We build low-voltage switchboards and need a three-pole draw-out air circuit breaker, with its fixed cradle, to connect generators and feeders.
A worn breaker must be exchanged without touching the busbars.

1. Volume is 1,500 a year. Works cost: at most 1,800 euro, complete.
2. Rating: 690 V, 1,250 A, 50 Hz at 45 °C, losing at most 300 W. To IEC 60947-2 it breaks 50 kA at 690 V, carries 50 kA for 1 s and withstands an 8 kV impulse.
3. Room when connected: 410 mm wide, 620 mm deep over the terminals and front handles, 500 mm high. Mass: at most 90 kg.
4. Six flat busbars meet it, 85 mm apart in two rows, 84 and 224 mm above the floor. Each takes two M10 bolts, 30 mm apart across the bar and 20 mm from the end. Four M12 floor bolts stand at 250 x 192 mm. The earth lug takes an M8 bolt.
5. It has connected, test and isolated positions, reached with a loose crank and never with the poles closed. When isolated, live contacts are covered and can be padlocked off. The breaker then lifts off by hoist from the front.
6. Control supply is 110 V a.c., fused at 3 A, plus a 440 V sensing pair, on 6.3 mm push-on connectors. No plug is handled during withdrawal.
7. Closing takes at most 80 ms, whoever operates it. It is ready to close again within 10 s. Without supply, one person readies it with at most 250 N.
8. Overcurrent protection needs no outside supply. Loss of the sensing voltage opens the breaker.
9. Before service, anything that could still move by itself is made safe from the front, without supply.
10. It lasts 3,000 operations without regreasing.
11. We are a switchgear works with sheet-metal, machining and hand-assembly shops. Money for moulds and small tools exists; dedicated tooling for large frame parts does not.

The designer's answer:

**What the currents and the compartment demand**

The brief gives four load cases: 1,250 A without end, a 50 kA fault with a peak near 105 kA, a fast closing stroke, and a person pulling with 250 N. The compartment fixes the 85 mm pole pitch, so width is scarce and depth is not.

**Decisions**

1. **The mechanism stands in front of the poles.** The cradle measures 368 mm over its side brackets. A mechanism beside the poles would add at least the 112 mm over its spring cranks, giving 480 mm against 410. In front, the depth is 548 mm.

2. **Springs close the poles.** Two closing springs fall from 620 to 70 N over 40 mm: 2 x 345 N x 0.04 m = 27.6 J. A solenoid giving that in 80 ms needs 345 W even without losses, but the supply gives 110 V x 3 A = 330 VA. It would also leave nothing to ready by hand. A 50 W gear motor or a handle therefore turns a ratchet wheel, 10 degrees a tooth. The cranks stop 10 degrees past dead centre, where a prop holds them.

3. **A latched toggle joins cam and poles.** The cam straightens the toggle and turns the pole shaft 40 degrees. When a half-round trip shaft frees the latch, the toggle folds wherever the cam stands, so a trip always beats a closing command. Button, overcurrent actuator and undervoltage release all turn this one shaft.

4. **The current is shared among fingers.** Terminals and blades are 55 x 12 mm copper: 1,250 / 660 = 1.9 A/mm2. The terminals' retaining grooves leave 495 mm2, and the two 11 mm holes in each blade 396 mm2, or 3.2 A/mm2. In each pole, eight main fingers and one arcing finger meet the fixed contact. One solid contact would take the full blow-off force, which grows with the square of its current; eight equal contacts together take an eighth of it. The weakest main tip presses with 80 N x 31.5 / 44 = 57 N. Each main finger's tail, 46 mm, is longer than its 44 mm tip arm, so the fault loop presses the tip home. The thinnest copper is in the fingers beside their pivot holes: 7.8 x 48 = 374 mm2, at 3.3 A/mm2.

5. **The arc goes upward.** The main contacts open about 30 mm. An arcing tip and a runner lead the arc into eleven steel splitters, and gas leaves through mesh at the top. The chambers are polyester moulding compound (BMC), which does not melt beside an arc as a thermoplastic would. Control plugs, away from the arc, are glass-filled PBT.

6. **Sprung clusters make the plug-in joint.** Twenty-four fingers grip each blade. At their notches they leave 538 mm2, or 2.3 A/mm2. They rock to follow a misplaced blade, which a solid jaw cannot.

7. **A screw works both sides through one shaft.** A screw drawing directly on the body, 115.5 mm off centre, would skew it. Here the M14 x 2 screw turns a cross shaft, whose 43 mm cranks sit in a fork on each side. Twenty turns move the body 50 mm. Fault thrust is estimated at 7.4 kN, still to be tested. Each of the two links then carries 7.4 x 42.3 / 19.8 / 2 = 7.9 kN, or 220 MPa across its 36 mm2 eye, in S355. The bronze thrust block sees 15.8 kN / 226 mm2 = 70 MPa.

8. **Interlocks act on the moving parts themselves.** A stopper drops into a notched lever at each position. A cam on the pole shaft bars that stopper unless the poles are open. Ramps on the body lift the shutter; springs shut it again. A sector lets the springs fire only in the three positions. Keepers hook under the rails, so the drawn-out body cannot tip.

9. **The frame is folded sheet.** Cast sides would need the large tools that the brief rules out. Laser-cut 3 mm steel needs none, and the cost aim settles it.

**How volume divides the work**

- Laser cut and folded: cradle, body sides, shelf, front barrier and boxes. Holes near bends are drilled afterwards; bearing seats are reamed.
- Stamped: the 216,000 cluster fingers a year, main fingers, splitters and control strips. The 4,500 arcing fingers are laser cut.
- Moulded: BMC for pole base, pole cover, carriers and terminal housing; PBT for plugs and bobbins; PC-ABS for the front cover. Walls have 0.6 degrees of draft, and most threads are brass inserts.
- Turned, milled and ground: shafts, pins, forks and cam. Cam, ratchet, pawls and latch are case hardened, for the 3,000 operations.
- Routed: shutter, guard and chute liners, in glass laminate.
- Bought: gear motor, auxiliary switch, microswitches, lock magnet, shock absorber, stroke counter, braids, bearings, handles and fasteners.

**Building it from the busbars forward**

1. Weld the cradle; bolt on rear tie, terminal housing and rail channels.
2. Fit terminals, clusters, guard and shutter, then the cross plate with its control blocks.
3. Braze the contacts, build the carriers into the pole base and close it with its cover.
4. Fit the pole shaft, slide the mechanism's jaws over its half bearings and pin the toggle.
5. Add racking drive, body sides, shelf, control plugs, transformers, chutes and wiring.
6. Fit covers and rails. Roll the body in with the forks on its crank pins, which line them up, then bolt the forks.

A loose painted sheet lies under the cradle; it is not part of the installation.

**Check against the brief**

1. Volume and cost: not costed. Parts and hours have to be priced at 1,500 a year against 1,800 euro before release. Folded frame, small press tools and bought actuators serve the aim.
2. Rating: to be tested. Loss is estimated at 230 W. Main tips press with 57 to 72 N against an estimated 41 to 51 N of repulsion at the peak, a thin margin. How the fingers share the current has to be worked out before release, and the contact springs strengthened if one would lift.
   Impulse: to be tested. Blade and cluster are 31 mm apart when isolated and 11 mm in test.
3. Room: met, 368 x 548 x 449 mm of 410 x 620 x 500 mm. Mass: met, 80 kg of 90 kg.
4. Busbars, floor bolts and earth: met. Terminals lie 85 mm apart, 84 and 224 mm above the floor, with 11 mm holes 30 mm apart and 20 mm from the end. The 14 mm floor holes stand at 250 x 192 mm; the earth bolt is M8.
5. Positions, interlock and shutter: met by layout. The body stands 30 mm out in test and 50 mm when isolated, where the shutter has dropped 22 mm across its 16 mm windows. Lifting: to be tested by weighing the first body. Blades with transformers, poles with chutes, frame with covers, and mechanism with controls put its centre of mass at (8 kg x 105 + 17 kg x 210 + 8 kg x 300 + 15 kg x 330) / 48 kg = 245 mm in front of the cradle's rear flanges, when connected. The two lifting eyes stand there; beside the cross member, 72 mm farther back, they would let the body hang front down. The sling starts at 425 mm, above the chutes' 411 mm, and rises 131 mm behind the front barrier, so it clears both. The loose crank, for a 10 mm square, is a separate tool. Padlock: met. The body in place hides the shutter's eye, which serves once the body is lifted off. Until then a padlock bars the loose crank's hole in the front, so that nobody can rack the isolated body in and lift the shutter with its ramps. Its shackle passes through two tongues of the steel racking cheeks, which reach out through the plastic cover on both sides of the hole. They measure 37 mm over their outer faces, so the shackle must be 6 mm thick and 75 mm long; the common 38 mm one is too short with its bow. All 24 earth fingers grip when connected, but only eight bear on the blades' full width when isolated.
6. Control supply: to be tested. Motor and closing coil together take 3 A, which leaves no slack. The motor's start must wait until the coil is off; the wiring does not do this yet.
   Connectors: met, with 6.3 x 0.8 mm tabs; the plugs engage as the body moves in.
7. Closing time: to be tested, estimated at 50 ms.
   Ready again: to be tested; 19 teeth at 150 rpm take 7.6 s.
   Hand force: to be tested with friction. Both springs at full pull and square to their 20 mm cranks give 24.8 N m / 0.150 m = 165 N.
8. Protection: to be tested. The relay lives on its own current transformers, and the undervoltage release is spring-driven. Still to be worked out are the least current that powers relay and actuator, and the force that turns the trip shaft, against the releases' 41 N springs.
9. Made safe without supply: missed. Close fires the springs in the isolated position, but with the undervoltage release dead the shaft swings on and stretches them again. An estimated 17 to 22 J stays behind the holding pawl, where no button reaches it. The springs should be spent in the test position, with the motor feed off and the sensing supply on, before racking out. To make this detour needless, the undervoltage rod must be held up without supply in the isolated position only, so that the poles close fully, take the energy and are then opened by the button. Room for this hold between the reset leaf and the closing spring is not yet shown, and whether the cam shaft then comes to rest unloaded has to be tested.
10. Life: to be tested. That same swing strikes the holding pawl with an estimated 7 kN, seldom 8.5 kN, so its plate is doubled by a 5 mm pad.
11. Tooling: met; no large frame part needs its own tool.

The model below still lacks the hold for the undervoltage rod. It must be in it before the breaker is released.

design.py (build123d, millimetres) builds the pieces and their assembly, and ends with product, the parts list, where each made piece names the folder of its shop programs. Its other words: bodies: what moves as one, the first standing still; joins: how the copies of a body hold; joints: a tree, each at 0 in the pose drawn; stops: copies that meet at the end of a range; loops: pins that close a linkage; couples: gears, screws, belts and cables; followers: pushed along until they touch; springs: their two ends; order: each copy with the way it comes from, and how far; show: about six seconds of the product at work; stands: false if it is held, hung or bolted down; mounted: what a wall, door or bench holds; slings: cloth or cord fast to two bodies; part_of: the larger machine; yearly: how many are made in a year; spec: the ratings, loads, sizes and flows of such a product; drives: what moves each axis; tools: tool points with their payload; harnesses: wires and cables with their ends, holds and runs, cut to length. Part 1 of 8:

FILE: design.py
"""Three-pole draw-out air circuit breaker, 690 V 1250 A: connected, contacts open, closing springs charged.

x runs across the poles, y from the cradle's rear flanges toward the operator, z up.
Points of a side view are (y, z), of a rear view (x, z), of a plan (x, y); angles run from +y toward +z.
Right is +x, as seen from the terminals.
"""
import math
from contextlib import contextmanager

from build123d import *


def polar(centre, radius, angle):
    return (centre[0] + radius * math.cos(math.radians(angle)), centre[1] + radius * math.sin(math.radians(angle)))


def heading(a, b):
    return math.degrees(math.atan2(b[1] - a[1], b[0] - a[0]))


def seen_from(origin, point):
    return (point[0] - origin[0], point[1] - origin[1])


def swung(pivot, point, angle):
    """Where a point of a lever lies once the lever stands on its pivot at that angle."""
    return polar(pivot, math.hypot(*point), heading(O, point) + angle)


def knee(a, reach_a, b, reach_b, side):
    """Where two links from a and b meet: left of the line from a to b for side 1, right for -1."""
    span = math.dist(a, b)
    return polar(a, reach_a, heading(a, b) + side * math.degrees(math.acos((reach_a**2 + span**2 - reach_b**2) / (2 * reach_a * span))))


def row(count, pitch, middle=0):
    return [middle + (k - (count - 1) / 2) * pitch for k in range(count)]


def grid(us, vs):
    return [(u, v) for u in us for v in vs]


def both(size):
    return (-size, size)


# ---------------------------------------------------------------- Sizes

O = (0, 0)
LEFT, RIGHT = HANDS = (-1, 1)
SHEET, THIN = 3, 2
DRAFT, WELD_BEVEL = 0.6, 1.5
RUN, PRESS, KNURL, BITE = 0.05, 0.02, 0.05, 0.15  # off a running shaft; on a pressed one, a knurled one, a barb or rolled knurl

# Main circuit
POLE_PITCH = 85
POLES = row(3, POLE_PITCH)
PARTITIONS = row(2, POLE_PITCH)
LOWER_Z, UPPER_Z = ROWS = (86, 226)
BAR_W, BAR_T = 55, 12
BAR_HOLE, BAR_HOLE_PITCH, BAR_HOLE_END = 11, 30, 20  # busbar pad for two M10 bolts
TERMINAL_Y = (-64, 32)
BLADE_Y, BLADE_BEVEL = (40, 168), (6, 2)
RETAINER_SLOT, RETAINER_GROOVE, RETAINER_SCREW_Z = 3.2, 1.5, 22
CLUSTER_FINGER_T, CLUSTER_SPRING_T = 4, 0.6
CLUSTER_FINGERS = row(12, CLUSTER_FINGER_T + 0.1)
CLUSTER_WINDOW_Z, CLUSTER_BACK_Z = (9.5, 22), 16
CLUSTER_SCREWS = grid(both(16), [0])

# Cradle
FLOOR_Z = 2
BASE_SHEET, BASE_SHEET_AT, BASE_SHEET_SKEW = (400, 430), (30, -45), 3
WALL_X = 161  # inner face
WALL_OUT = WALL_X + SHEET
WALL_FRONT, WALL_TOP = 385, 305
FLANGE_X, FLANGE_TOP, FLANGE_BOLT_X = 131, 292, 146
UPRIGHT_BOLT_Z, HOUSING_BOLT_Z, SPARE_HOLE_Z, TIE_BOLT_Z, EARTH_Z = 280, (136, 237), 218, 35, 12
FLOOR_CHANNEL_Y, FLOOR_CHANNEL_W, FLOOR_CHANNEL_H = (133, 325), 80, 12
MOUNT_X, MOUNT_HOLE = 125, 14  # floor fixing for four M12 bolts
UPRIGHT_TOP, STAY = 361, (137, 339)
UPRIGHT_SCREW = (20, 281)
OPTION_HOLES = {LEFT: {5: [(218, 212), (201, 218), (174, 211), (176, 157), (245, 129)], 7: [(218, 195), (249, 202)], 10: [(205, 192), (180, 200)]},
                RIGHT: {8: [(224, 263), (224, 245), (175, 256), (251, 108), (178, 112), (104, 122)]}}
CROSS_PLATE_Y, CROSS_PLATE_Z, CROSS_LIP_Y, LIP_NOTCHES_X = 35, (307, 376), 27.5, (-152, 97)
CROSS_PLATE_FRONT = CROSS_PLATE_Y + SHEET
CROSS_PLATE_SCREWS, CROSS_PLATE_NUTS = grid(both(151), (335, 349)), [(-140, 351), (13, 350)]
HOUSING_Y, HOUSING_Z, HOUSING_FLOOR, HOUSING_FLANGE = (-1, 62), (44, 269), 8, 15
SHUTTER_SCREWS = grid(PARTITIONS, (110, 190))
SHUTTER_LIFT, SHUTTER_EAR_Z, SHUTTER_WINDOW, SHUTTER_BUSH = 22, 66, (60, 16), (2.5, 3.7)
SHUTTER_Y, PADLOCK_Z, PADLOCK_D = HOUSING_Y[1] + THIN + 0.25, 35, 7
SHUTTER_SPRING_X, SHUTTER_SPRING_ENDS = 147.5, grid([SHUTTER_Y + THIN / 2], (102, 198))
RAMP_X, RAMP_SCREWS = 133, grid([121], (143, 160))
FIXING_SCREWS = grid((324, 340), [255])
EARTH_X, EARTH_JAW_Y = both(36), 335  # between the tracks of the lower transformers
EARTH_SPRING_T, EARTH_SPRING_W, EARTH_FINGERS, EARTH_HOLES = 0.8, 44, 6, grid([29], both(12))
EARTH_BLADE, EARTH_BLADE_Y, EARTH_BEVEL, EARTH_BLADE_HOLES = (10, 12), (280, 380), (13, 3.5), row(3, 33, EARTH_JAW_Y)
EARTH_SCREWS = [(x + hand * u, EARTH_JAW_Y + v) for x, hand in grid(EARTH_X, HANDS) for u, v in EARTH_HOLES]
EARTH_BLADE_SCREWS = grid(EARTH_X, EARTH_BLADE_HOLES)

# Control disconnects and auxiliary switch
BLOCKS_X, BLOCK_W, BLOCK_Z = (-102, -30), 71.5, (344, 372)
WAY_PITCH = 10
WAYS_X = row(7, WAY_PITCH)
WAYS, WIRED_WAYS = [x + u for x in BLOCKS_X for u in WAYS_X], (1, 2, 5, 9, 10, 12, 13)
TAB_Y, TAB, TAB_FLOOR = (101, 119), (6.3, 0.8), 350  # 6.3 x 0.8 quick-connect tabs, IEC 61210
RECEPTACLE_H, TAB_BARBS, BLOCK_FLOOR, CONTACT_T = 28, 6.9, 347.5, 0.4
BLOCK_SCREWS, COVER_PEGS = grid(both(27.5), [62]), grid(both(20), [84])
HOLDER_SCREWS = [(-144, 364), (17, 337)]
GUIDE_PINS, GUIDE_PIN_D, GUIDE_BORE, GUIDE_SLEEVE, GUIDE_SQUARE = [(-140, 336), (15, 362)], 8, 8.4, (34, 50, 60), 12.5
GUIDE_THREAD = (-11, -3.4)
BLOCK_FRONT, BLOCK_RIM, PLUG_Z, PLUG_HEAD_Y = 109, 368, (328, 340), (111, 129)
PLUG_SCREWS, PLUG_HEEL = grid(both(25), [131]), (125, 135.5)  # the earthed screws stand 10 from the nearest strip
STRIP_NOSE, STRIP_ROOF, PLUG_DECK = 66, 345, PLUG_Z[0] + 3
PLUG_HALF, LAND_W, SHROUD_GAP, SHROUD_Y, SHROUD_FOOT = 33.7, 3.8, 5, (73, BLOCK_FRONT), PLUG_DECK + 1
STRIP_W, CONTACT_ROOT = 3.5, 79  # bare ways lie 6.5 apart
AUX_X, AUX_AXIS = (38, 143), (62, 352)
AUX_WAYS, AUX_TAB_Y, AUX_LIP_Y, AUX_VENTS_Z = row(10, 10.5, 90.5), 91, 97, (339, 353)
AUX_CASE_SCREWS, AUX_TIE_SCREW = grid((50, 74), [366]), 115
AUX_FOOT_SCREWS = [(29.5, 352), (153, 365)]
AUX_CRANK_PIN = polar(AUX_AXIS, 28, 35)
AUX_PIVOT, AUX_TAIL, AUX_NOSE, AUX_GUIDE = (220, 203), (92, 234), (346, 178), (349, 229)
AUX_SLOPE, AUX_ANGLE_ENDS, AUX_ANGLE_NOTCHES, AUX_ANGLE_HOLES = -14, (-39, 72), both(15), grid(both(31), [0])
AUX_ANGLE_SCREWS = [swung(AUX_PIVOT, p, AUX_SLOPE) for p in AUX_ANGLE_HOLES]
AUX_SWING, AUX_LEDGE, AUX_LEDGE_ENDS = 10.1, -3.7, (61.5, 116)  # the ledge's underside and ends from the pivot, once the lever has swung
AUX_SPRING_ENDS = [(117, 228), (131, 285)]
AUX_LEVER_X, AUX_ANGLE_T = 153, 2.5
AUX_CRANK_X, AUX_LINK_X, AUX_STOP_X = (AUX_LEVER_X, AUX_LEVER_X + SHEET), AUX_LEVER_X + SHEET + 0.2, AUX_LEVER_X - THIN - 0.2

# Rails and racking
WITHDRAWAL, RACKING, TEST_POSITION = 175, 50, 30
RAIL_Z, ROLLER_D, WHEEL_D = 63.5, 30, 18
CHANNEL_X, CHANNEL_Z = 144, (45.5, 82)
CHANNEL_SCREWS = grid((40, 200, 360), [RAIL_Z])
RAIL_X, RAIL_T = 137.5, 6
ROLLERS = grid((68, 190, 292), [RAIL_Z])
WHEELS = grid((216, 322), [RAIL_Z])
RAIL_TIE, RAIL_BELLY = (380, 12.5), 24
KEEPER, KEEPER_KNEE, KEEPER_DROP, KEEPER_GAP, KEEPER_LAP = (187, 131), (-13, -28), 38, 1.5, 7.5
KEEPER_W, KEEPER_TAIL_W, KEEPER_STOP_D, KEEPER_STOP_R, KEEPER_STOP_ANGLE = 8, 6, 6, 14, 30
KEEPER_STOP = polar(KEEPER, KEEPER_STOP_R, KEEPER_STOP_ANGLE)
KEEPER_TAIL, KEEPER_OPEN = (KEEPER_STOP_ANGLE + hand * math.degrees(math.asin((width + KEEPER_STOP_D) / 2 / KEEPER_STOP_R))
                            for hand, width in zip(HANDS, (KEEPER_TAIL_W, KEEPER_W)))
KEEPER_SWING = heading(O, KEEPER_KNEE) % 360 - KEEPER_OPEN
FORK_Y, FORK_TOP, FORK_JAW, FORK_DEPTH, FORK_SLOT, FORK_SEAT = (287, 332), 160, 126, 10, 12.1, 95
FORK_SCREWS, FORK_PIN = [(294, 96), (294, 134), (323, 104)], (150, 150)
RAIL_STOPS = grid((FORK_Y[0] - WITHDRAWAL - 5, FORK_Y[1] + 5), [90])
RACK_SHAFT, RACK_SHAFT_D, RACK_SWING, RACK_FLATS = (300, 140), 22, 90, 16
RACK_CROSS_PIN, CAM_CROSS_PIN, AUX_CROSS_PIN, AUX_DRIVE_T = 3, 3, 2, 5
RACK_CRANK, RACK_CRANK_ANGLE = 43, -80
RACK_CRANK_PIN = polar(RACK_SHAFT, RACK_CRANK, RACK_CRANK_ANGLE)
TEST_SWING = RACK_CRANK_ANGLE + math.degrees(math.acos((RACK_CRANK_PIN[0] - RACK_SHAFT[0] - TEST_POSITION) / RACK_CRANK))
POSITION_SWINGS = (0, TEST_SWING, RACK_SWING)  # connected, test, isolated
RACK_LEVER_PIN = polar(RACK_SHAFT, 28, 315)
RACK_SCREW, RACK_SCREW_D, RACK_PITCH, RACK_SQUARE = (115.5, 120), 14, 2, (10, 16)
RACK_NUT_PIN, RACK_NUT_D, RACK_NUT_W = (385, RACK_SCREW[1]), 26, 20
RACK_PIN_D, RACK_EYE, RACK_LEVER_T, RACK_LINK_T = 10, 9.5, 6, 4
RACK_LINK = math.dist(RACK_LEVER_PIN, RACK_NUT_PIN)
RACK_LEVER_OUT = swung(RACK_SHAFT, seen_from(RACK_SHAFT, RACK_LEVER_PIN), -RACK_SWING)
NUT_TRAVEL = RACK_NUT_PIN[0] - RACK_LEVER_OUT[0] - math.sqrt(RACK_LINK**2 - (RACK_LEVER_OUT[1] - RACK_NUT_PIN[1])**2)
RACK_CHEEK_T, RACK_ROOM = 4, 29
RACK_CHEEKS_X = row(2, RACK_ROOM, RACK_SCREW[0])  # inner faces
THRUST_Y, THRUST_W, THRUST_H, THRUST_TENON = (403, 415), RACK_ROOM - 0.2, 36, 20
THRUST_JOURNAL, THRUST_COLLAR, THRUST_PLAY = 14, 22, 0.2
STOPPER, STOPPER_X, STOPPER_T, STOPPER_BORE, STOPPER_SWING = (345, 165), 119.6, 10, 12, 8.5
STOPPER_TOOTH, NOTCH_W, NOTCH_FLOOR, NOTCH_RIM = 6, 6.5, 21, 27
STOPPER_HORN, STOPPER_SPRING_ENDS = (312, 181), grid([372], (STOPPER[1], 222))
RACK_SPACERS = grid((355, 375), [98])
RACK_BOLTS = [*RACK_SPACERS, STOPPER]
RACK_SCREW_Y = 332
RACK_SHOULDER = RACK_NUT_PIN[0] + RACK_NUT_D / 2 + 0.3 - RACK_SCREW_Y
RACK_THREAD = RACK_SHOULDER - 4

# Breaker body
SIDE_X = 134  # inner face
SIDE_OUT = SIDE_X + SHEET
BODY_Y, BODY_BOTTOM = (130, 392), 36
EAR, EAR_R, EAR_HOLE = (245, 425), 22, 22  # over the body's centre of mass
PAN_TOP = BODY_BOTTOM + 2 * SHEET
PAN_SCREWS = grid(both(122), (345, 372))
SHELF_TOP = 285
SHELF_SCREWS = grid((318, 358), [268])
MEMBER_Y, MEMBER_Z = 143, (320, 372)
MEMBER_SCREWS = grid([162], (331, 353))
PLUG_RAIL_SCREWS = grid((-112, -20), [339])
MEMBER_EARTH = (48, 348)
BARRIER_T, BARRIER_Z = 1.5, (292, 451)
BARRIER_SCREWS, SIDE_OPTION_HOLES = grid([383], (315, 418)), [(372, 421), (374, 407), (384, 400)]
COVER_FRONT, COVER_WALL, COVER_FLOOR = 444, 3, 425
CRANK_EYE = (COVER_FRONT + 11, RACK_SCREW[1])  # for a padlock across the loose crank's hole
COVER_SCREWS = grid(both(126), (70, 240))
DRAW_HANDLES, DRAW_HANDLE = grid(both(108), [222]), (10, 88, 40)  # rod, centres, reach
DRAW_HANDLE_FEET = grid([0], row(2, DRAW_HANDLE[1]))
DRAW_HANDLE_SCREWS = [(x, z + v) for x, z in DRAW_HANDLES for _, v in DRAW_HANDLE_FEET]

# Poles
BASE_Y, BASE_Z, BASE_WALL = (130, 262), (43, 281), (150, 160)
BASE_BOLTS = grid(both(124.5), (60, 160, 262))
POLE_COVER_T = 8
POLE_COVER_SCREWS = grid((-126.7, *PARTITIONS, 126.7), (62, 260))
CHAMBER_Z, CHAMBER_HALF, CHAMBER_NECK, CHAMBER_WAIST = (48, 274), 36.5, 29.5, (98, 238)  # it narrows beside the screws
LIP_T, LIP_DEPTH, LIP_TOP = 2.6, 8, 367
LIP_PLAY, LIP_END_PLAY = 0.6, 1  # room for the shrinkage of two mouldings
LINK_WINDOW, LINK_WINDOW_Z, SHIELD_TRAVEL, SHIELD_PITCH = (11, 38), 182, 14, 36
SHIELD_SCREWS = [(u, LINK_WINDOW_Z) for x in POLES for u in row(2, SHIELD_PITCH, x)]
TOWER_W, TOWER_Y, TOWER_TOP, TOWER_REBATE, CHUTE_TOP = 76, (179, 301), 371, 2.2, 411
POCKET_W, POCKET_Y, POCKET_FLOOR = 58, (191, 288), 284
CHUTE_SCREWS_Y, CHUTE_SCREW_Z = (185, 294.5), 405
VENT_Z, VENT_FRAME_T, MESH_T = 402.5, 1, 0.8
VENT_Y, VENT_W, PANES_Y, PANE_X = (193, 286), 56.6, ((196, 233), (246, 283)), (3, 24)
MESH_HOLE, MESH_PITCH = 1.8, 3
MESH_HOLES = [(hand * x, y) for hand, span in grid(HANDS, PANES_Y) for k, y in enumerate(row(12, MESH_PITCH, sum(span) / 2))
              for x in row(7 - k % 2, MESH_PITCH, sum(PANE_X) / 2)]
LINER_X, LINER_T, CHUTE_TAB, CHUTE_TAB_HEAD = 25, 2, 10, (13, 0.8)
SPLITTERS_Y, SPLITTER_T, SPLITTER_TABS_Z, SPLITTER_TOP, HORN_Y = row(11, 7, 238), 2, (305, 350), 366, 280
BAFFLES_Y, BAFFLE_Z = row(5, 14, 241.5), 384
CONTACT_BLOCK_T, CONTACT_BLOCK_Z, BLADE_SLOT = 16, (-12, 36), BAR_T + 0.1
CONTACT_FACE = BASE_WALL[1] + CONTACT_BLOCK_T
CONTACT_BOLTS = grid(both(17), [26])
RUNNER_SCREWS = grid(both(6), [168])
TIP_T, MAIN_TIP_Z, ARC_TIP_Z, ARC_LEAD = 3, 232, 253, 2
CARRIER, CARRIER_FRONT, CARRIER_W = (203, 118), 17, 63
CARRIER_BOLTS = grid(both(14), [CARRIER[1]])
FINGER_PIVOT, CARRIER_LUG, FINGER_SPRINGS_Z, SPRING_FLOOR = (-13, 70), (26, 72), (106.5, 101.5), 12  # from the carrier's pivot
FINGER_T, ARC_FINGER_T, FINGER_GAP, FINGER_W, FINGER_TAIL, FINGER_BORE = 5, 8, 0.4, 16, 46, 8.2
FINGERS_X = sorted([0, *[hand * ((ARC_FINGER_T - FINGER_T) / 2 + k * (FINGER_T + FINGER_GAP)) for hand, k in grid(HANDS, range(1, 5))]])
FINGER_SPRINGS = [(x, FINGER_SPRINGS_Z[k % 2]) for k, x in enumerate(FINGERS_X)]
POLE_LINK, POLE_LINK_W, POLE_LINK_T, BRAID_T, BRAID_FOOT, CONTACT_SPRING = 59, 16, 8, 16, (66, 80), (5.6, 1.1)
CT_Y, CT_R, CT_BORE_R = (88, 118), 51, 29
CTS = [(POLES[0], LOWER_Z), (POLES[1], UPPER_Z), (POLES[2], LOWER_Z)]
CT_TERMINALS, CT_EARS = grid(both(41), [37]), 98
CT_CORE, CT_WINDING = (35, 45, 94, 112), (32, 48, 91, 115)  # radii, then y
SUPPORT_SCREW_Y = 78

# Mechanism
PLATE_X, PLATE_T = 22, 4
PLATE_OUT = PLATE_X + PLATE_T
PLATE_SCREWS, PLATE_TOP_SCREWS = (grid(both(10), span) for span in ((310, 368), (401, 414)))
JOURNAL, JOURNAL_FLATS, BUSH_D, CAM_SEAT = 20, 16, 26, (26, 21)
POLE_SHAFT, POLE_SHAFT_D, POLE_LEVER, POLE_OPEN, POLE_SWING = (322, 205), 22, 40, 245, 40
BRASS, BRASS_BORE = (10, 30, 16), POLE_SHAFT_D + 2 * RUN  # half bearing of the pole shaft, which keeps its bar's size
BRASS_GROOVE, BRASS_SEAT = PLATE_T + 0.4, 14
POLE_PIN = polar(POLE_SHAFT, POLE_LEVER, POLE_OPEN)
POLE_PIN_CLOSED = polar(POLE_SHAFT, POLE_LEVER, POLE_OPEN - POLE_SWING)
CARRIER_PIN = knee(CARRIER, math.hypot(*CARRIER_LUG), POLE_PIN, POLE_LINK, 1)
CARRIER_TILT = heading(CARRIER, CARRIER_PIN) - heading(O, CARRIER_LUG)
SHIELD_Y, LINK_SLOPE = BASE_Y[1] + POLE_COVER_T + 0.25, math.radians(heading(CARRIER_PIN, POLE_PIN))
SHIELD_REST = CARRIER_PIN[1] + (SHIELD_Y - CARRIER_PIN[0]) * math.tan(LINK_SLOPE) + POLE_LINK_W / 2 / math.cos(LINK_SLOPE)
AUX_DRIVE_PIN, AUX_DRIVE_D = polar(POLE_SHAFT, 36.5, 233), 6
BUFFER = polar(POLE_PIN, 16, POLE_OPEN + 75)
OPENING_ANCHOR, OPENING_SPRING_X, OPENING_LEVER_X = (379, 97), -111, -131.5
DAMPER, DAMPER_Z, DAMPER_THREAD, DAMPER_NUT = (-120, 367), (215, 279), (14, 1.5), (19, 6)
DAMPER_ROD, DAMPER_TIP, DAMPER_STROKE = 5, (DAMPER[1], 213.5), 11
DAMPER_BLOCK_Z = (228, 248)
DAMPER_SCREWS = grid(row(2, 26, DAMPER[1]), [sum(DAMPER_BLOCK_Z) / 2])
CAM_SHAFT, CAM_LOW, CAM_HIGH, CAM_ROLLER_D, CLOSING_TURN = (360, 114), 16.5, 45, 22, 170  # charged, it stands 10 degrees past dead centre
CAM_RISE, CAM_NOSE, CAM_X, CAM_T = 112, 40, 1.6, 4.8
LATCH, LATCH_ARM, LATCH_ANGLE, LATCH_SWING = (362, 225), 43, -79, 44
LATCH_PLAY = 1.2  # from its stop to the trip shaft, which needs this room to turn back
LATCH_PIN, LATCHED_PIN = (polar(LATCH, LATCH_ARM, LATCH_ANGLE + play) for play in (0, LATCH_PLAY))
LATCH_STOP = swung(LATCH, (24, -13.5), LATCH_ANGLE)
LATCH_POST, RESET_POST = polar(LATCH, 24, 125), (395, 243)
MAIN_LINK = 50
TOGGLE_CLOSED = knee(POLE_PIN_CLOSED, MAIN_LINK, CAM_SHAFT, CAM_HIGH + CAM_ROLLER_D / 2, 1)
LATCH_LINK = round(math.dist(LATCHED_PIN, TOGGLE_CLOSED), 1)
TOGGLE_PIN = knee(POLE_PIN, MAIN_LINK, LATCH_PIN, LATCH_LINK, -1)
HOLD_X, HOLD_BORE, HOLD_REACH, HOLD_LAP, HOLD_ANGLE = -3.9, CAM_SEAT[0] + 0.2, CAM_HIGH - 0.6, 4, heading(CAM_SHAFT, TOGGLE_CLOSED)
HOLD_ASIDE = heading(CAM_SHAFT, TOGGLE_PIN) + math.degrees(math.asin((CAM_ROLLER_D / 2 + HOLD_LAP) / math.dist(CAM_SHAFT, TOGGLE_PIN)))
HOLD_POST, HOLD_STOP, HOLD_ANCHOR = (-28, 0), swung(CAM_SHAFT, (-37, 8), HOLD_ANGLE), (337, 67)
TRIP_REACH, TRIP_ANGLE, TRIP_D, TRIP_TURN, TRIP_RELIEF = 58, -50, 12, 12, 0.3
TRIP_SHAFT, TRIP_FLAT, TRIP_NOTCH, TRIP_FACING = polar(LATCH, TRIP_REACH, TRIP_ANGLE), 5, both(5), TRIP_ANGLE + 177 - TRIP_TURN
LATCH_REACH = TRIP_REACH - 0.3
LATCH_FACE = heading(LATCH, knee(LATCH, LATCH_REACH, TRIP_SHAFT, TRIP_D / 2, -1)) - LATCH_PLAY
TRIP_LEVER_X, TRIP_POST, RELEASE_ARM, RELEASE_PAD, RELEASE_LEVER_T = 11, (-18, 0), 30, 4.5, 6
TRIP_BEARING = (21, 5)  # 6801: outside, width
TRIP_CLIPS_X, RELEASE_HUB, HUB_PIN = (-PLATE_OUT - 1.3, PLATE_OUT + 0.15), 22, 2
ANCHOR, ANCHOR_D, CLOSING_SPRING_X, CRANK_X, HOOK_SEAT = (385, 264), 14, 76, (48, 56), 16
ANCHOR_SEAT, ANCHOR_SEAT_W = 12, 5
SPRING_CRANK_PIN = polar(CAM_SHAFT, 20, heading(CAM_SHAFT, ANCHOR) + CLOSING_TURN)
STOP_RADIUS, STOP_ROLLER, DISC_X, PROP_X = 40, (14, 6, 4), 35, 41
STOP_PIN = polar(CAM_SHAFT, STOP_RADIUS, heading(CAM_SHAFT, ANCHOR) + math.degrees(math.acos(STOP_RADIUS / math.dist(CAM_SHAFT, ANCHOR))))
PROP_STOP, PROP_PIN, LOCK = (swung(ANCHOR, p, heading(ANCHOR, STOP_PIN)) for p in ((95, 7), (131, -1.5), (119, -16.5)))
LOCK_D, LOCK_X, LOCK_BOLT_D, LOCK_STROKE, LOCK_EARS = 16, (14, 39.5), 7, 5.5, [polar(O, reach, 125) for reach in both(12.5)]
LOCK_PIN_D, UNLOCK_X, UNLOCK_PUSH = 3, 54, 4.5  # 1 past the prop and 1 short of the stroke, for the racking shaft's end play
LOCK_SCREWS = [swung(LOCK, ear, 0) for ear in LOCK_EARS]
COUPLER, COUPLER_X, COUPLER_NOSE, COUPLER_TAIL, COUPLER_POST, COUPLER_ASIDE = polar(ANCHOR, 60, 270), 37.2, 18, (-18, 22), (0, -11), 16
PROP_SWING, PROP_ANCHOR, SECTOR_X, SECTOR_R, SECTOR_SLOT = 5.5, (413, 190), 48.5, 27, 4.8
RATCHET_X, RATCHET_TEETH, RATCHET_ROOT, RATCHET_TIP, RATCHET_HOOK = (-40, -32.2), 36, 36, 40, 0.5
PAWL_RADIUS, PAWL_X, PAWL_TAIL, PAWL_POST = 50, -39, (60, 0), (60, -26)
PAWL_T, PAWL_BORE, PAWL_SLIT, PAWL_SLIT_FLOOR = 6, 8, 1.2, 6.8
PAWL_REACH, PAWL_LIFT = 38, 2.5  # along the tangent, so that the toe drops straight in; at rest it lies halfway up a tooth
PAWL_WHEEL = polar(O, -PAWL_RADIUS, PAWL_LIFT)
PAWL_TOE = [(*polar(PAWL_WHEEL, RATCHET_ROOT + 0.15, -PAWL_REACH), 0.6), polar(PAWL_WHEEL, 43, 0.8 - PAWL_REACH)]
PAWL_BACK, PAWL_HEEL, PAWL_THROAT = polar(PAWL_WHEEL, 53, 3.5 - PAWL_REACH), (6, -2), polar(PAWL_WHEEL, 41.5, 11 - PAWL_REACH)
HAND_PAWL, HOLDING_PAWL, MOTOR_PAWL, HOLDING_DIP = 50, 118, 280, 1.4
HOLDING_PIVOT, HOLDING_LIFT = polar(CAM_SHAFT, PAWL_RADIUS, HOLDING_PAWL), 6.5  # to its stop, 1.5 degrees more than the teeth lift it
PAWL_PAD_T, PAWL_STOP_D, PAWL_STOP_REACH = 5, 8, 27
PAWL_STOP = swung(HOLDING_PIVOT, swung(PAWL_HEEL, (PAWL_STOP_REACH, PAWL_STOP_D / 2), heading(PAWL_HEEL, PAWL_BACK)), HOLDING_PAWL - HOLDING_DIP + HOLDING_LIFT)
HANDLE_X, HANDLE_SWING, HANDLE_Y, GRIP_Y, GRIP_Z, GRIP_SOCKET = -46.5, 35, 434, 460, 226, 8  # the fingers have 26 behind the grip
HANDLE_STOPS = [swung(CAM_SHAFT, (PAWL_RADIUS, 14), HAND_PAWL), swung(CAM_SHAFT, (52, -15), -HANDLE_SWING)]
HANDLE_ANCHOR, ROCKER_ANCHOR, ROCKER_X = (398, 250), (398, 57), -31.5
MOTOR, ECCENTRIC_R, THROW, BEARING_SEAT = (302, 72), 17, 8, 22.05
ROCKER_LIFTED, ROCKER_ANGLE = (heading(CAM_SHAFT, MOTOR) - math.degrees(math.asin((8 + ECCENTRIC_R - throw) / math.dist(CAM_SHAFT, MOTOR))) for throw in both(THROW))
ROCKER_SWING = ROCKER_ANGLE - ROCKER_LIFTED
LAST_TOOTH = MOTOR_PAWL - ROCKER_SWING - PAWL_REACH - PAWL_LIFT + RATCHET_HOOK - 1  # the motor leaves the last degree to the springs
MOTOR_SCREWS = [(MOTOR[0] + y, MOTOR[1] + 30) for y in both(18)]
LIMIT_X, LIMIT_Y, LIMIT_Z = (-59.3, -49), (354.6, 382.4), (63.8, 79.7)  # miniature basic switch, DIN 41635 form A
LIMIT_SCREWS, LIMIT_FOOT = [(LIMIT_Y[0] + 2.8, LIMIT_Z[0] + 2.8), (LIMIT_Y[1] - 2.8, LIMIT_Z[1] - 2.8)], grid([-72], (362, 376))
LONG_LEVER, SHORT_LEVER = ((LIMIT_SCREWS[1][0] - reach, LIMIT_Z[1] + 4.2) for reach in (34, 20.1))  # their rollers, pressed
LIMIT_ROLLER_D, LIMIT_SETTING = 4.8, 2
LIMIT_LEADS = (sum(LIMIT_X) / 2, LIMIT_Y[1], LIMIT_Z[0] + 5)
SWITCH_CAMS_X, SWITCH_Y = (-99, 70), 308  # two more such switches hang under the shelf, over the pole shaft
POLE_SWITCHES = [Pos(x - sum(LIMIT_X) / 2, SWITCH_Y + LIMIT_Y[1], SHELF_TOP - SHEET + PAN_TOP) * Rot(180, 0, 0) for x in SWITCH_CAMS_X]
SWITCH_FEET = [tuple((at * Pos(*p)).position)[:2] for at, p in grid(POLE_SWITCHES, LIMIT_FOOT)]
SWITCH_ROLLER = tuple((POLE_SWITCHES[0] * Pos(0, *SHORT_LEVER)).position)[1:]
BUTTONS_X, BUTTON_Z, BUTTON, BUTTON_TRAVEL, BUTTON_SPRING = (12, 39), 209, 18, 8.5, (12, 0.8)
BUTTON_PAD, BUTTON_FREE = TRIP_SHAFT[0] + 4, 2.5  # the free travel is more than the cover warps or gives under a hand
BUTTON_TIP = BUTTON_PAD + BUTTON_FREE
TRIP_ARM, TRIP_STOP_D = (6, 3), 6  # half widths of the trip lever at hub and pad; the pin that it rests on sets the latch's bite
TRIP_STOP = swung(TRIP_SHAFT, (TRIP_ARM[0] + TRIP_STOP_D / 2, 17), math.degrees(math.asin((TRIP_ARM[0] - TRIP_ARM[1]) / (BUTTON_Z - TRIP_SHAFT[1]))))
BUTTON_CAP, BUTTON_SEAT, BUTTON_SOCKET = COVER_FLOOR + BUTTON_TRAVEL - BUTTON_TIP, 9, 6
FLAG_SHAFT, FLAG_T = (412, 150), 1.5
FLAGS_X = {"contact": (-18, 18), "spring": (36.5, 53.5), "position": (94, 114.5)}
FLAG_CLIPS_X = [x for a, b in (both(PLATE_OUT), *FLAGS_X.values()) for x in (a - 0.9, b + 0.2)]
FLAG_PIN, FLAG_LINK_X = polar(FLAG_SHAFT, 30, 275), -16.2
FLAG_NOSE = knee(CAM_SHAFT, 42, FLAG_SHAFT, 30, -1)
COUNTER_X, COUNTER_SCREWS, COUNTER_SHAFT = (-59, -28), grid((-52, -35), [420]), (425.5, 267)
COUNTER_DRIVE, COUNTER_PIN = polar(FLAG_SHAFT, 12, 23), polar(COUNTER_SHAFT, 14, 174)

# Relay and undervoltage boxes
RELAY_X, RELAY_Y, RELAY_TOP = (-104, 18), (306, 389), 405
RELAY_MID = sum(RELAY_X) / 2
RELAY_TOP_SCREW, RELAY_LIP, RELAY_LIP_SCREW = (RELAY_MID, 379), 78, (RELAY_MID, 396)
RELAY_SCREWS = grid((RELAY_X[0] + 10, RELAY_X[1] - 10), (330, 360))
RELAY_BACK_SCREWS = grid(row(2, 60, RELAY_MID), [319])
RELAY_BOARD_AT, RELAY_WINDOW = (RELAY_MID, 359), ((358, 382), (329, 389))
RELAY_BOARD_SCREWS = grid(row(2, 100, RELAY_MID), row(2, 62, RELAY_BOARD_AT[1]))
RELAY_DIALS, RELAY_LAMP, RELAY_TEST = grid(row(4, 11, -15.5), (367, 380)), (-15, 391), (-30, 391)
DIAL_TICKS = [[polar(dial, radius, angle) for radius in (3.6, 5)] for dial in RELAY_DIALS for angle in row(7, 40, 90)]
RELAY_EARTH = (-112, 346)
UV_X, UV_Y, UV_TOP, UV_LIP_Z = (24, 132), (303, 389), 400, 366
UV_FEET, UV_SCREWS = (310, 341), grid((UV_X[0] + 10, UV_X[1] - 10), (317, 334))
UV_PILLARS, UV_PILLAR_H = grid(row(2, 90, sum(UV_X) / 2), [347]), 40
BOARD_T = 1.6
RELAY_BOARD, RELAY_BOARD_Y, UV_BOARD_Z = (110, 72), RELAY_Y[1] - 12 - BOARD_T, UV_TOP - THIN - UV_PILLAR_H - BOARD_T

# Solenoids; their levels run along the plunger from the outer face of the yoke's base
CORE_D, CORE_SEAT, CORE_HEAD, CORE_HEAD_D, PLUNGER_D, POLE_SLEEVE_D, FLARE = 12, 9, 1.2, 11.5, 11.9, 15, 0.8
BOBBIN_D, BOBBIN_HUB, CHEEK, CHEEK_ROOT, WINDING_D, SHORT_COIL, LONG_COIL = 28, 14.2, 1.1, 0.4, 27, 24, 44
TAPE_T, LEAD_MARGIN, LEAD_TO_CAP, YOKE_W, YOKE_TENON = 0.4, 7, 6.5, 34, 10
CLOSING_COIL_X, CLOSING_COIL_Y, CLOSING_COIL_Z, CLOSING_STROKE = PROP_X + PLATE_T / 2, 408, 238, 2
CLOSING_COIL_SCREWS = grid([415], row(2, 18, CLOSING_COIL_Z))
CLOSING_FACE, CLOSING_POCKET, CLOSING_TAIL, PLUNGER_EYE, PLUNGER_SPRING = 10, 21, 32, 12.5, (6, 0.5)
PUSH_PIN_D, PUSH_PIN_BORE, PUSH_PIN_SEAT = 4, 4.1, 3
RELEASES = {"Trip": (-41, SHORT_COIL), "Undervoltage": (51.7, LONG_COIL)}  # x, length of the bobbin
RELEASES_X, RELEASE_Y, RELEASE_STROKE = [x for x, _ in RELEASES.values()], TRIP_SHAFT[0] - RELEASE_ARM, 9
RELEASE_FOOT = grid(both(8), [-22])
RELEASE_SCREWS = [(x + u, RELEASE_Y + v) for x in RELEASES_X for u, v in RELEASE_FOOT]
RELEASE_PLUNGER, POLE_FACE_D, POLE_DISC_T, MAGNET_T, ROD_BUSH_H, SLEEVE_EYE = (-1, 17), 10, 2, 2, 6, 9.5
ROD_D, ROD_LENGTH, ROD_THREAD, RELEASE_SPRING = 6, 96.3, (5, 10), (9, 1.1)  # the rod has 2.6 of run-up, for a blow
COLLAR, COLLAR_BORE, COLLAR_PIN = (11, 6), 6.1, 2
ROD_BUSH_Z = RELEASE_PLUNGER[0] - RELEASE_STROKE - ROD_BUSH_H
RESET_T, RESET_SEAT, RESET_FLAT, RESET_CREST, RESET_SCREWS = 1.2, 22, 9, 27.5, grid(both(5), [0])  # from the pole shaft
COLLAR_Z = POLE_SHAFT[1] + RESET_CREST - SHELF_TOP

# Control transformer: EI 66 core, IEC 60740, with a square stack
EI = 66
TONGUE, LIMB, WINDOW_H = EI / 3, EI / 6, EI / 2
CORE_BOLTS = grid(both((EI - LIMB) / 2), both((WINDOW_H + LIMB) / 2))
FORMER, FORMER_H, FORMER_HUB, WRAP_T = 43, WINDOW_H - 0.4, 25, 1
CHAMBER = (CHEEK / 2, FORMER_H / 2 - CHEEK)
TRANSFORMER_AT, CLAMP_DROP, CLAMP_SCREW = (91, 353), WINDOW_H / 2 + LIMB + 4, (4.5, 22)
TRANSFORMER_SCREWS = [(TRANSFORMER_AT[0] + hand * CLAMP_SCREW[0], TRANSFORMER_AT[1] + hand * CLAMP_SCREW[1]) for hand in HANDS]

# Cable ties: the piece that the mount sticks on, where, its face, and the way of the wires
MOUNT_H = 3.5
TIES = {
    "left": ("Body side left", (-SIDE_X, 165, 292), (1, 0, 0), (0, 1, 0)),
    "right": ("Body side right", (SIDE_X, 165, 292), (-1, 0, 0), (0, 1, 0)),
    "motor": ("Pole cover", (-52, BASE_Y[1] + POLE_COVER_T, 200), (0, 1, 0), (0, 0, -1)),
    "lock": ("Pole cover", (PARTITIONS[1], BASE_Y[1] + POLE_COVER_T, 220), (0, 1, 0), (0, 0, -1)),
    "shelf": ("Shelf", (63, 313, SHELF_TOP), (0, 0, 1), (-1, 0, 0)),
    "limit": ("Floor pan", (-97, 352, PAN_TOP), (0, 0, 1), (0, 1, 0)),
    "box": ("Undervoltage case", (UV_X[1] - THIN, 374, 316), (-1, 0, 0), (0, 1, 1)),
    "coil": ("Shelf", (110, 355, SHELF_TOP - SHEET), (0, 0, -1), (0, 1, 0)),
    "transformers": ("Body side left", (-SIDE_X, 155, 309), (1, 0, 0), (0, 1, 0)),
    "relay": ("Body side left", (-SIDE_X, 325, 312), (1, 0, 0), (0, 1, 0)),
}

# Standard parts
PITCHES = {3: 0.5, 4: 0.7, 5: 0.8, 6: 1, 8: 1.25, 10: 1.5, RACK_SCREW_D: RACK_PITCH}  # ISO 261, coarse
PAN_HEADS = {3: (5.6, 2.4), 4: (8, 3.1), 5: (9.5, 3.7), 6: (12, 4.6)}  # ISO 7045: across, high
CAP_HEADS = {4: (7, 3), 6: (10, 5)}  # ISO 4762: across, key
HEXAGONS = {4: (7, 2.8, 3.2), 5: (8, 3.5, 4.7), 6: (10, 4, 5.2), 8: (13, 5.3, 6.8)}  # ISO 4017 and 4032: flats, head, nut
WASHERS = {4: (4.3, 9, 0.8), 5: (5.3, 10, 1), 6: (6.4, 12, 1.6), 8: (8.4, 16, 1.6)}  # ISO 7089
LOCK_WASHERS = {3: (3.1, 6.2, 0.8), 4: (4.1, 7.6, 0.9), 5: (5.1, 9.2, 1.2), 6: (6.1, 11.8, 1.6), 8: (8.1, 14.8, 2)}  # DIN 127 B
CONICAL_WASHERS = {8: (8.4, 18, 2)}  # DIN 6796
CLIPS = {4: (3.2, 7, 0.6), 6: (4, 9, 0.7), 8: (6, 12, 0.7), 10: (8, 16, 1), 12: (9, 18.5, 1.1), 14: (12, 23, 1.3)}  # DIN 6799 by shaft
NECK, NECK_W, NECK_END = 2.8, 1.2, 2.5  # spring post, DIN 1469 C 4
CLINCH_NUTS = {3: (4.2, 6.3, 1.5), 4: (5.4, 7.9, 2), 5: (6.4, 8.7, 2), 6: (8.7, 11, 4)}  # shank, across, high
INSERTS = {4: (6, 8), 5: (7, 11), 6: (8, 14)}  # knurled brass, moulded in: across, long

# Inserts of each moulding: thread, axis, level of the mouth, the way in, places
MOULDED_IN = {
    "Terminal housing": [(4, "y", HOUSING_Y[1], -1, SHUTTER_SCREWS)],
    "Control block": [(5, "z", BLOCK_Z[1], -1, BLOCK_SCREWS)],
    "Pole base": [(6, "y", BASE_Y[0], 1, BASE_BOLTS), (5, "y", BASE_Y[1], -1, POLE_COVER_SCREWS), (5, "z", TOWER_TOP, -1, grid(POLES, CHUTE_SCREWS_Y[:1]))],
    "Pole cover": [(5, "z", TOWER_TOP, -1, grid(POLES, CHUTE_SCREWS_Y[1:]))],
    "Blade support": [(5, "z", UPPER_Z - BAR_T / 2, -1, grid(POLES, [SUPPORT_SCREW_Y]))],
    "CT case": [(4, "y", CT_Y[0], 1, CT_TERMINALS)],
}

# Pins: diameter, grip. Studs: diameter, then the lengths of seat, collar and grip.
PIN_HEAD, STUD_SEAT, WELDED_SEAT = 1.5, 8, 14
PINS = {"Finger pin": (8, CARRIER_W - 0.2), "Carrier link pin": (8, 22.4), "Lever pin": (8, 15.2), "Toggle pin": (8, 22.2), "Latch pivot": (10, 52.2),
        "Flag pin": (4, 3.7), "Link pin": (6, 5.4)}
STUDS = {"Pawl stud": (PAWL_BORE, 5, 1.4, 6.2), "Holding pawl stud": (PAWL_BORE, PLATE_T + PAWL_PAD_T, 1.9, 6.2), "Stop stud": (6, 5, 0.7, 4.4), "Coupler stud": (6, 4, 0.7, 3.2),
         "Aux lever stud": (6, 3, 4.9, 5.7), "Aux guide stud": (6, 3, 8.1, 2.2), "Keeper stud": (6, 3, 0.4, 4.2)}

# Tension springs: outside, wire, and at each end the pin's place and diameter
PULLS = {
    "Closing spring": (35, 5, (SPRING_CRANK_PIN, HOOK_SEAT), (ANCHOR, ANCHOR_SEAT)),
    "Opening spring": (26, 3.5, (POLE_PIN, 8), (OPENING_ANCHOR, 8)),
    "Latch spring": (8, 1.1, (LATCH_POST, NECK), (RESET_POST, NECK)),
    "Trip spring": (6, 0.5, (swung(TRIP_SHAFT, TRIP_POST, 0), NECK), (RESET_POST, 4)),
    "Prop spring": (6, 0.6, (swung(COUPLER, COUPLER_POST, 0), NECK), (PROP_ANCHOR, NECK)),
    "Holding spring": (6, 0.6, (swung(CAM_SHAFT, HOLD_POST, HOLD_ASIDE), NECK), (HOLD_ANCHOR, NECK)),
    "Handle spring": (7, 0.8, (swung(CAM_SHAFT, PAWL_POST, HAND_PAWL), NECK), (HANDLE_ANCHOR, NECK)),
    "Rocker spring": (7, 0.8, (swung(CAM_SHAFT, PAWL_POST, MOTOR_PAWL), NECK), (ROCKER_ANCHOR, NECK)),
    "Pawl spring": (5.4, 0.7, (PAWL_TAIL, 2), (PAWL_POST, 4)),
    "Stopper spring": (7, 0.8, (STOPPER_SPRING_ENDS[0], NECK), (STOPPER_SPRING_ENDS[1], NECK)),
    "Shutter spring": (7, 0.8, (SHUTTER_SPRING_ENDS[0], NECK), (SHUTTER_SPRING_ENDS[1], 4.4)),
    "Aux spring": (8, 1.1, (AUX_SPRING_ENDS[0], NECK), (AUX_SPRING_ENDS[1], NECK)),
}
LATCH_SPRING_X, TRIP_SPRING_X, PROP_SPRING_X, HOLD_SPRING_X = 9, 18.5, 32, -8.5
HANDLE_SPRING_X, ROCKER_SPRING_X, PAWL_SPRING_X, AUX_SPRING_X = -51, -44, PAWL_X + PAWL_T / 2, AUX_LEVER_X - 5.5
PAWL_ANCHOR = swung(HOLDING_PIVOT, polar(seen_from((PAWL_RADIUS, 0), PAWL_POST), (4 - NECK) / 2, heading(PAWL_TAIL, PAWL_POST)),
                    HOLDING_PAWL - HOLDING_DIP)

# ---------------------------------------------------------------- Sketches and features

CUT = Mode.SUBTRACT
X, Y, Z = Vector(1, 0, 0), Vector(0, 1, 0), Vector(0, 0, 1)
AXES = {"x": X, "y": Y, "z": Z}
VIEWS = {"x": Plane.YZ, "y": Plane.XZ, "z": Plane.XY}


def view(axis, level):
    """The sketch plane square to an axis."""
    return Plane(AXES[axis] * level, VIEWS[axis].x_dir, VIEWS[axis].z_dir)


def spot(axis, level, point):
    return view(axis, level).from_local_coords(point)


def outline(*corners):
    """A polygon; a third number rounds that corner."""
    if sum(a[0] * b[1] - a[1] * b[0] for a, b in zip(corners, corners[1:] + corners[:1])) < 0:
        corners = corners[::-1]
    with BuildSketch() as sketch:
        Polygon(*[c[:2] for c in corners], align=None)
        for radius in sorted({c[2] for c in corners if len(c) > 2}):
            fillet([sketch.vertices().sort_by_distance((*c[:2], 0))[0] for c in corners if c[2:] == (radius,)], radius)
    return sketch.sketch

def symmetric(*corners):
    """A polygon from its right half."""
    return outline(*corners, *[(-c[0], *c[1:]) for c in corners[::-1] if c[0]])


def rect(us, vs, radius=0):
    return outline(*[(u, v, radius) if radius else (u, v) for u, v in ((us[0], vs[0]), (us[1], vs[0]), (us[1], vs[1]), (us[0], vs[1]))])


def windows(points, width, height, radius=0):
    with BuildSketch() as sketch:
        with Locations(*points):
            RectangleRounded(width, height, radius) if radius else Rectangle(width, height)
    return sketch.sketch


def discs(points, d):
    with BuildSketch() as sketch:
        with Locations(*points):
            Circle(d / 2)
    return sketch.sketch


def ring(inner, outer):
    return discs([O], 2 * outer) - discs([O], 2 * inner)


def flatted(d, across, single=False):
    """A shaft's section with two flats, or one, on top."""
    with BuildSketch() as sketch:
        Circle(d / 2)
        with Locations((0, across - d * 1.5 if single else 0)):
            Rectangle(2 * d, 2 * d if single else across, mode=Mode.INTERSECT)
    return sketch.sketch


def arm(a, radius_a, b, radius_b):
    """Two eyes and the tangents between them."""
    way, spread = heading(a, b), math.degrees(math.acos((radius_a - radius_b) / math.dist(a, b)))
    with BuildSketch() as sketch:
        with BuildLine():
            tip = ThreePointArc(*[polar(b, radius_b, way + k) for k in (-spread, 0, spread)])
            heel = ThreePointArc(*[polar(a, radius_a, way + k) for k in (spread, 180, -spread)])
            Line(tip @ 1, heel @ 0)
            Line(heel @ 1, tip @ 0)
        make_face()
    return sketch.sketch


def folded(t, *path, radius=None):
    """The section of a sheet bent along its middle line; the inside radius is one thickness unless given."""
    radius = radius or t
    ways = [heading(a, b) for a, b in zip(path, path[1:])]
    sides = {1: [], -1: []}
    for point, before, after in zip(path, ways[:1] + ways, ways + ways[-1:]):
        turn = (after - before + 180) % 360 - 180
        for side, corners in sides.items():
            corner = polar(point, t / 2 / math.cos(math.radians(turn / 2)), before + turn / 2 + side * 90)
            corners.append((*corner, radius if turn * side > 0 else radius + t) if turn else corner)
    return outline(*sides[-1], *sides[1][::-1])


def handed(hand, *points):
    return [(hand * p[0], *p[1:]) for p in points]


def prism(axis, start, end, sketch, mode=Mode.ADD):
    extrude(view(axis, min(start, end)) * sketch, abs(end - start), dir=AXES[axis], mode=mode)


def holes(axis, start, end, points, d):
    prism(axis, start, end, discs(points, d), CUT)


def drafted(axis, start, end, sketch, mode=Mode.ADD, draft=DRAFT, radius=0):
    """A moulded boss or pocket: full size at start, narrower toward end, where its edges take the radius."""
    plane = view(axis, start)
    backward = plane.z_dir.dot(AXES[axis]) * (end - start) < 0
    bosses = [Solid.extrude_taper(face, Z * abs(end - start), draft) for face in sketch.faces()]
    if radius:
        bosses = [boss.fillet(radius, boss.faces().sort_by(Axis.Z)[-1].edges()) for boss in bosses]
    add([plane.location * (boss.mirror(Plane.XY) if backward else boss) for boss in bosses], mode=mode)


def blend(axis, level, radius):
    """Rounds the edges that lie at one level."""
    fillet([e for e in edges() if all(abs((e @ k).dot(AXES[axis]) - level) < 1e-4 for k in (0, 0.5, 1))], radius)


def root_radii(radius):
    """Rounds the corners where the arms and eyes of a plate across x meet."""

    def sharp(edge):
        first, *others = [face.normal_at(edge @ 0.5) for face in faces() if edge in face.edges()]
        return any(first.dot(other) < 0.95 for other in others)

    fillet([edge for edge in edges().filter_by(Axis.X) if sharp(edge)], radius)


def inside_radii(axis, low, high, radius):
    """Rounds the sharp inside corners of a moulding between two levels."""
    skin = [(face, face.edges()) for face in faces()]

    def hollow(edge):
        first, *others = [face.normal_at(edge @ 0.5) for face, rim in skin if edge in rim]
        return any(first.dot(other) < 0.6 and solid().is_inside(edge @ 0.5 + (first - other) * 0.02) for other in others)

    fillet([e for e in edges() if all(low - 0.01 < (e @ k).dot(AXES[axis]) < high + 0.01 for k in (0, 0.5, 1)) and hollow(e)], radius)


def insert_rooms(piece):
    for d, axis, level, sense, points in MOULDED_IN[piece]:
        holes(axis, level, level + sense * INSERTS[d][1], points, INSERTS[d][0])


def turned(start, *steps, bore=0, lead=0.3, welded=False):
    """A round piece along z from start; each step is a diameter and where it ends. Both ends are chamfered, a welded start deeply, for the bead."""
    corners, z, bevel = [], start, WELD_BEVEL if welded else lead
    for d, end in steps:
        corners += [(d / 2, z), (d / 2, end)]
        z = end
    (first, _), (last, _) = corners[0], corners[-1]
    corners = [(bore / 2, start), (first - bevel, start), (first, start + bevel), *corners[1:-1], (last, z - lead), (last - lead, z), (bore / 2, z)]
    revolve(Plane.XZ * outline(*corners), Axis.Z)


def groove(d, at):
    """The steps of a running shaft up to and through the groove for its clip."""
    return [(d - RUN, at), (CLIPS[d][0], at + CLIPS[d][2] + 0.05)]


def clip_end(d, at):
    return [*groove(d, at), (d - RUN, at + CLIPS[d][2] + (1.3 if d < 10 else 2.1))]


def flats(start, end, across):
    """Mills two flats on a shaft along z."""
    prism("z", start, end, windows([(0, hand * (across / 2 + 5)) for hand in HANDS], 40, 10), CUT)


def sleeve(outside, bore, length):
    with BuildPart() as part:
        turned(0, (outside, length), bore=bore)
    return part.part


def coil(outside, wire, length):
    with BuildPart() as part:
        with BuildSketch():
            Circle(outside / 2)
            Circle(outside / 2 - wire, mode=CUT)
        extrude(amount=length)
    return part.part


def hook_ends(name):
    """Where the wire of a tension spring passes behind its two pins."""
    _, wire, (a, pin_a), (b, pin_b) = PULLS[name]
    return polar(a, (pin_a + wire) / 2, heading(b, a)), polar(b, (pin_b + wire) / 2, heading(a, b))


def tension_spring(name):
    outside, wire = PULLS[name][:2]
    length, r = round(math.dist(*hook_ends(name)), 1), (outside - wire) / 2
    first = 2 * r - wire / 2
    with BuildPart() as part:
        prism("z", first, length - first, ring(r - wire / 2, outside / 2))
        for end, sense in ((0, 1), (length, -1)):
            with BuildLine(Plane.XZ) as loop:
                bow = ThreePointArc((-r, end + sense * r), (0, end), (r, end + sense * r))
                for hand, tip in zip(HANDS, (bow @ 0, bow @ 1)):
                    Line(tip, (hand * r, end + sense * 2 * r))
            sweep(Pos(r, 0, end + sense * 2 * r) * discs([O], 0.95 * wire), loop.line)
            prism("z", end, end - sense * wire, discs([O], 2 * outside), CUT)
    return part.part


def clevis_pin(name):
    d, grip = PINS[name]
    with BuildPart() as part:
        turned(-PIN_HEAD, (d + 3, 0), *clip_end(d, grip), lead=0.5)
    return part.part


def stud(name, welded=False):
    d, seat, collar, grip = STUDS[name]
    shank, shoulder = (WELDED_SEAT, WELDED_SEAT + 4) if welded else (STUD_SEAT + KNURL, d + 4)
    with BuildPart() as part:
        turned(-seat, (shank, 0), (shoulder, collar), *clip_end(d, collar + grip), lead=0.5, welded=welded)
    return part.part


def link(length, width, t, eye, far_eye=None):
    with BuildPart() as part:
        prism("x", 0, t, arm(O, width / 2, (length, 0), width / 2))
        holes("x", 0, t, [O], eye)
        holes("x", 0, t, [(length, 0)], far_eye or eye)
    return part.part


def pillar(d, length, thread, depth, top_thread=None):
    with BuildPart() as part:
        turned(0, (d, length))
        holes("z", 0, depth, [O], thread)
        holes("z", length - depth, length, [O], top_thread or thread)
    return part.part


def tile(width, t, height):
    with BuildPart() as part:
        Box(width, t, height, align=(Align.CENTER, Align.MIN, Align.CENTER))
    return part.part


# ---------------------------------------------------------------- Standard parts


def make_pan_screw(d, length):
    across, high = PAN_HEADS[d]
    with BuildPart() as part:
        revolve(Plane.XZ * outline((0, -length), (d / 2, -length), (d / 2, 0), (across / 2, 0), (across / 2, high, 0.6 * high), (0, high)), Axis.Z)
        for size in ((d, d / 5), (d / 5, d)):
            prism("z", high / 2, high, windows([O], *size), CUT)
    return part.part


def make_tapping_screw():
    with BuildPart() as part:
        revolve(Plane.XZ * outline((0, -22), (0.4, -22), (1.95, -18.9), (1.95, 0), (3.7, 0), (3.7, 3.2, 1.8), (0, 3.2)), Axis.Z)
        for size in ((4, 0.8), (0.8, 4)):
            prism("z", 1.6, 3.2, windows([O], *size), CUT)
    return part.part


def make_cap_screw(d, length):
    across, key = CAP_HEADS[d]
    with BuildPart() as part:
        turned(-length, (d, 0), (across, d), lead=0.5)
        with BuildSketch(Plane.XY.offset(d)):
            RegularPolygon(key / 2, 6, major_radius=False)
        extrude(amount=-d / 2, mode=CUT)
    return part.part


def hexagon(across, high):
    prism("z", 0, high, outline(*[polar(O, across / math.sqrt(3), 60 * k) for k in range(6)]))
    revolve(Plane.XZ * outline(O, (across, 0), (across, high - across / 4), (across / 2 - 0.2, high), (0, high)), Axis.Z, mode=Mode.INTERSECT)


def make_bolt(d, length):
    with BuildPart() as part:
        hexagon(*HEXAGONS[d][:2])
        prism("z", -length, 0, discs([O], d))
    return part.part


def make_nut(d):
    across, _, high = HEXAGONS[d]
    with BuildPart() as part:
        hexagon(across, high)
        holes("z", 0, high, [O], d)
    return part.part


def make_washer(d):
    bore, outside, t = WASHERS[d]
    return coil(outside, (outside - bore) / 2, t)


def make_lock_washer(d):
    # Drawn flat, as it lies under the tightened screw
    bore, outside, t = LOCK_WASHERS[d]
    with BuildPart() as part:
        prism("z", 0, t, ring(bore / 2, outside / 2))
        prism("z", 0, t, rect(both(t / 4), (0, outside)), CUT)
    return part.part
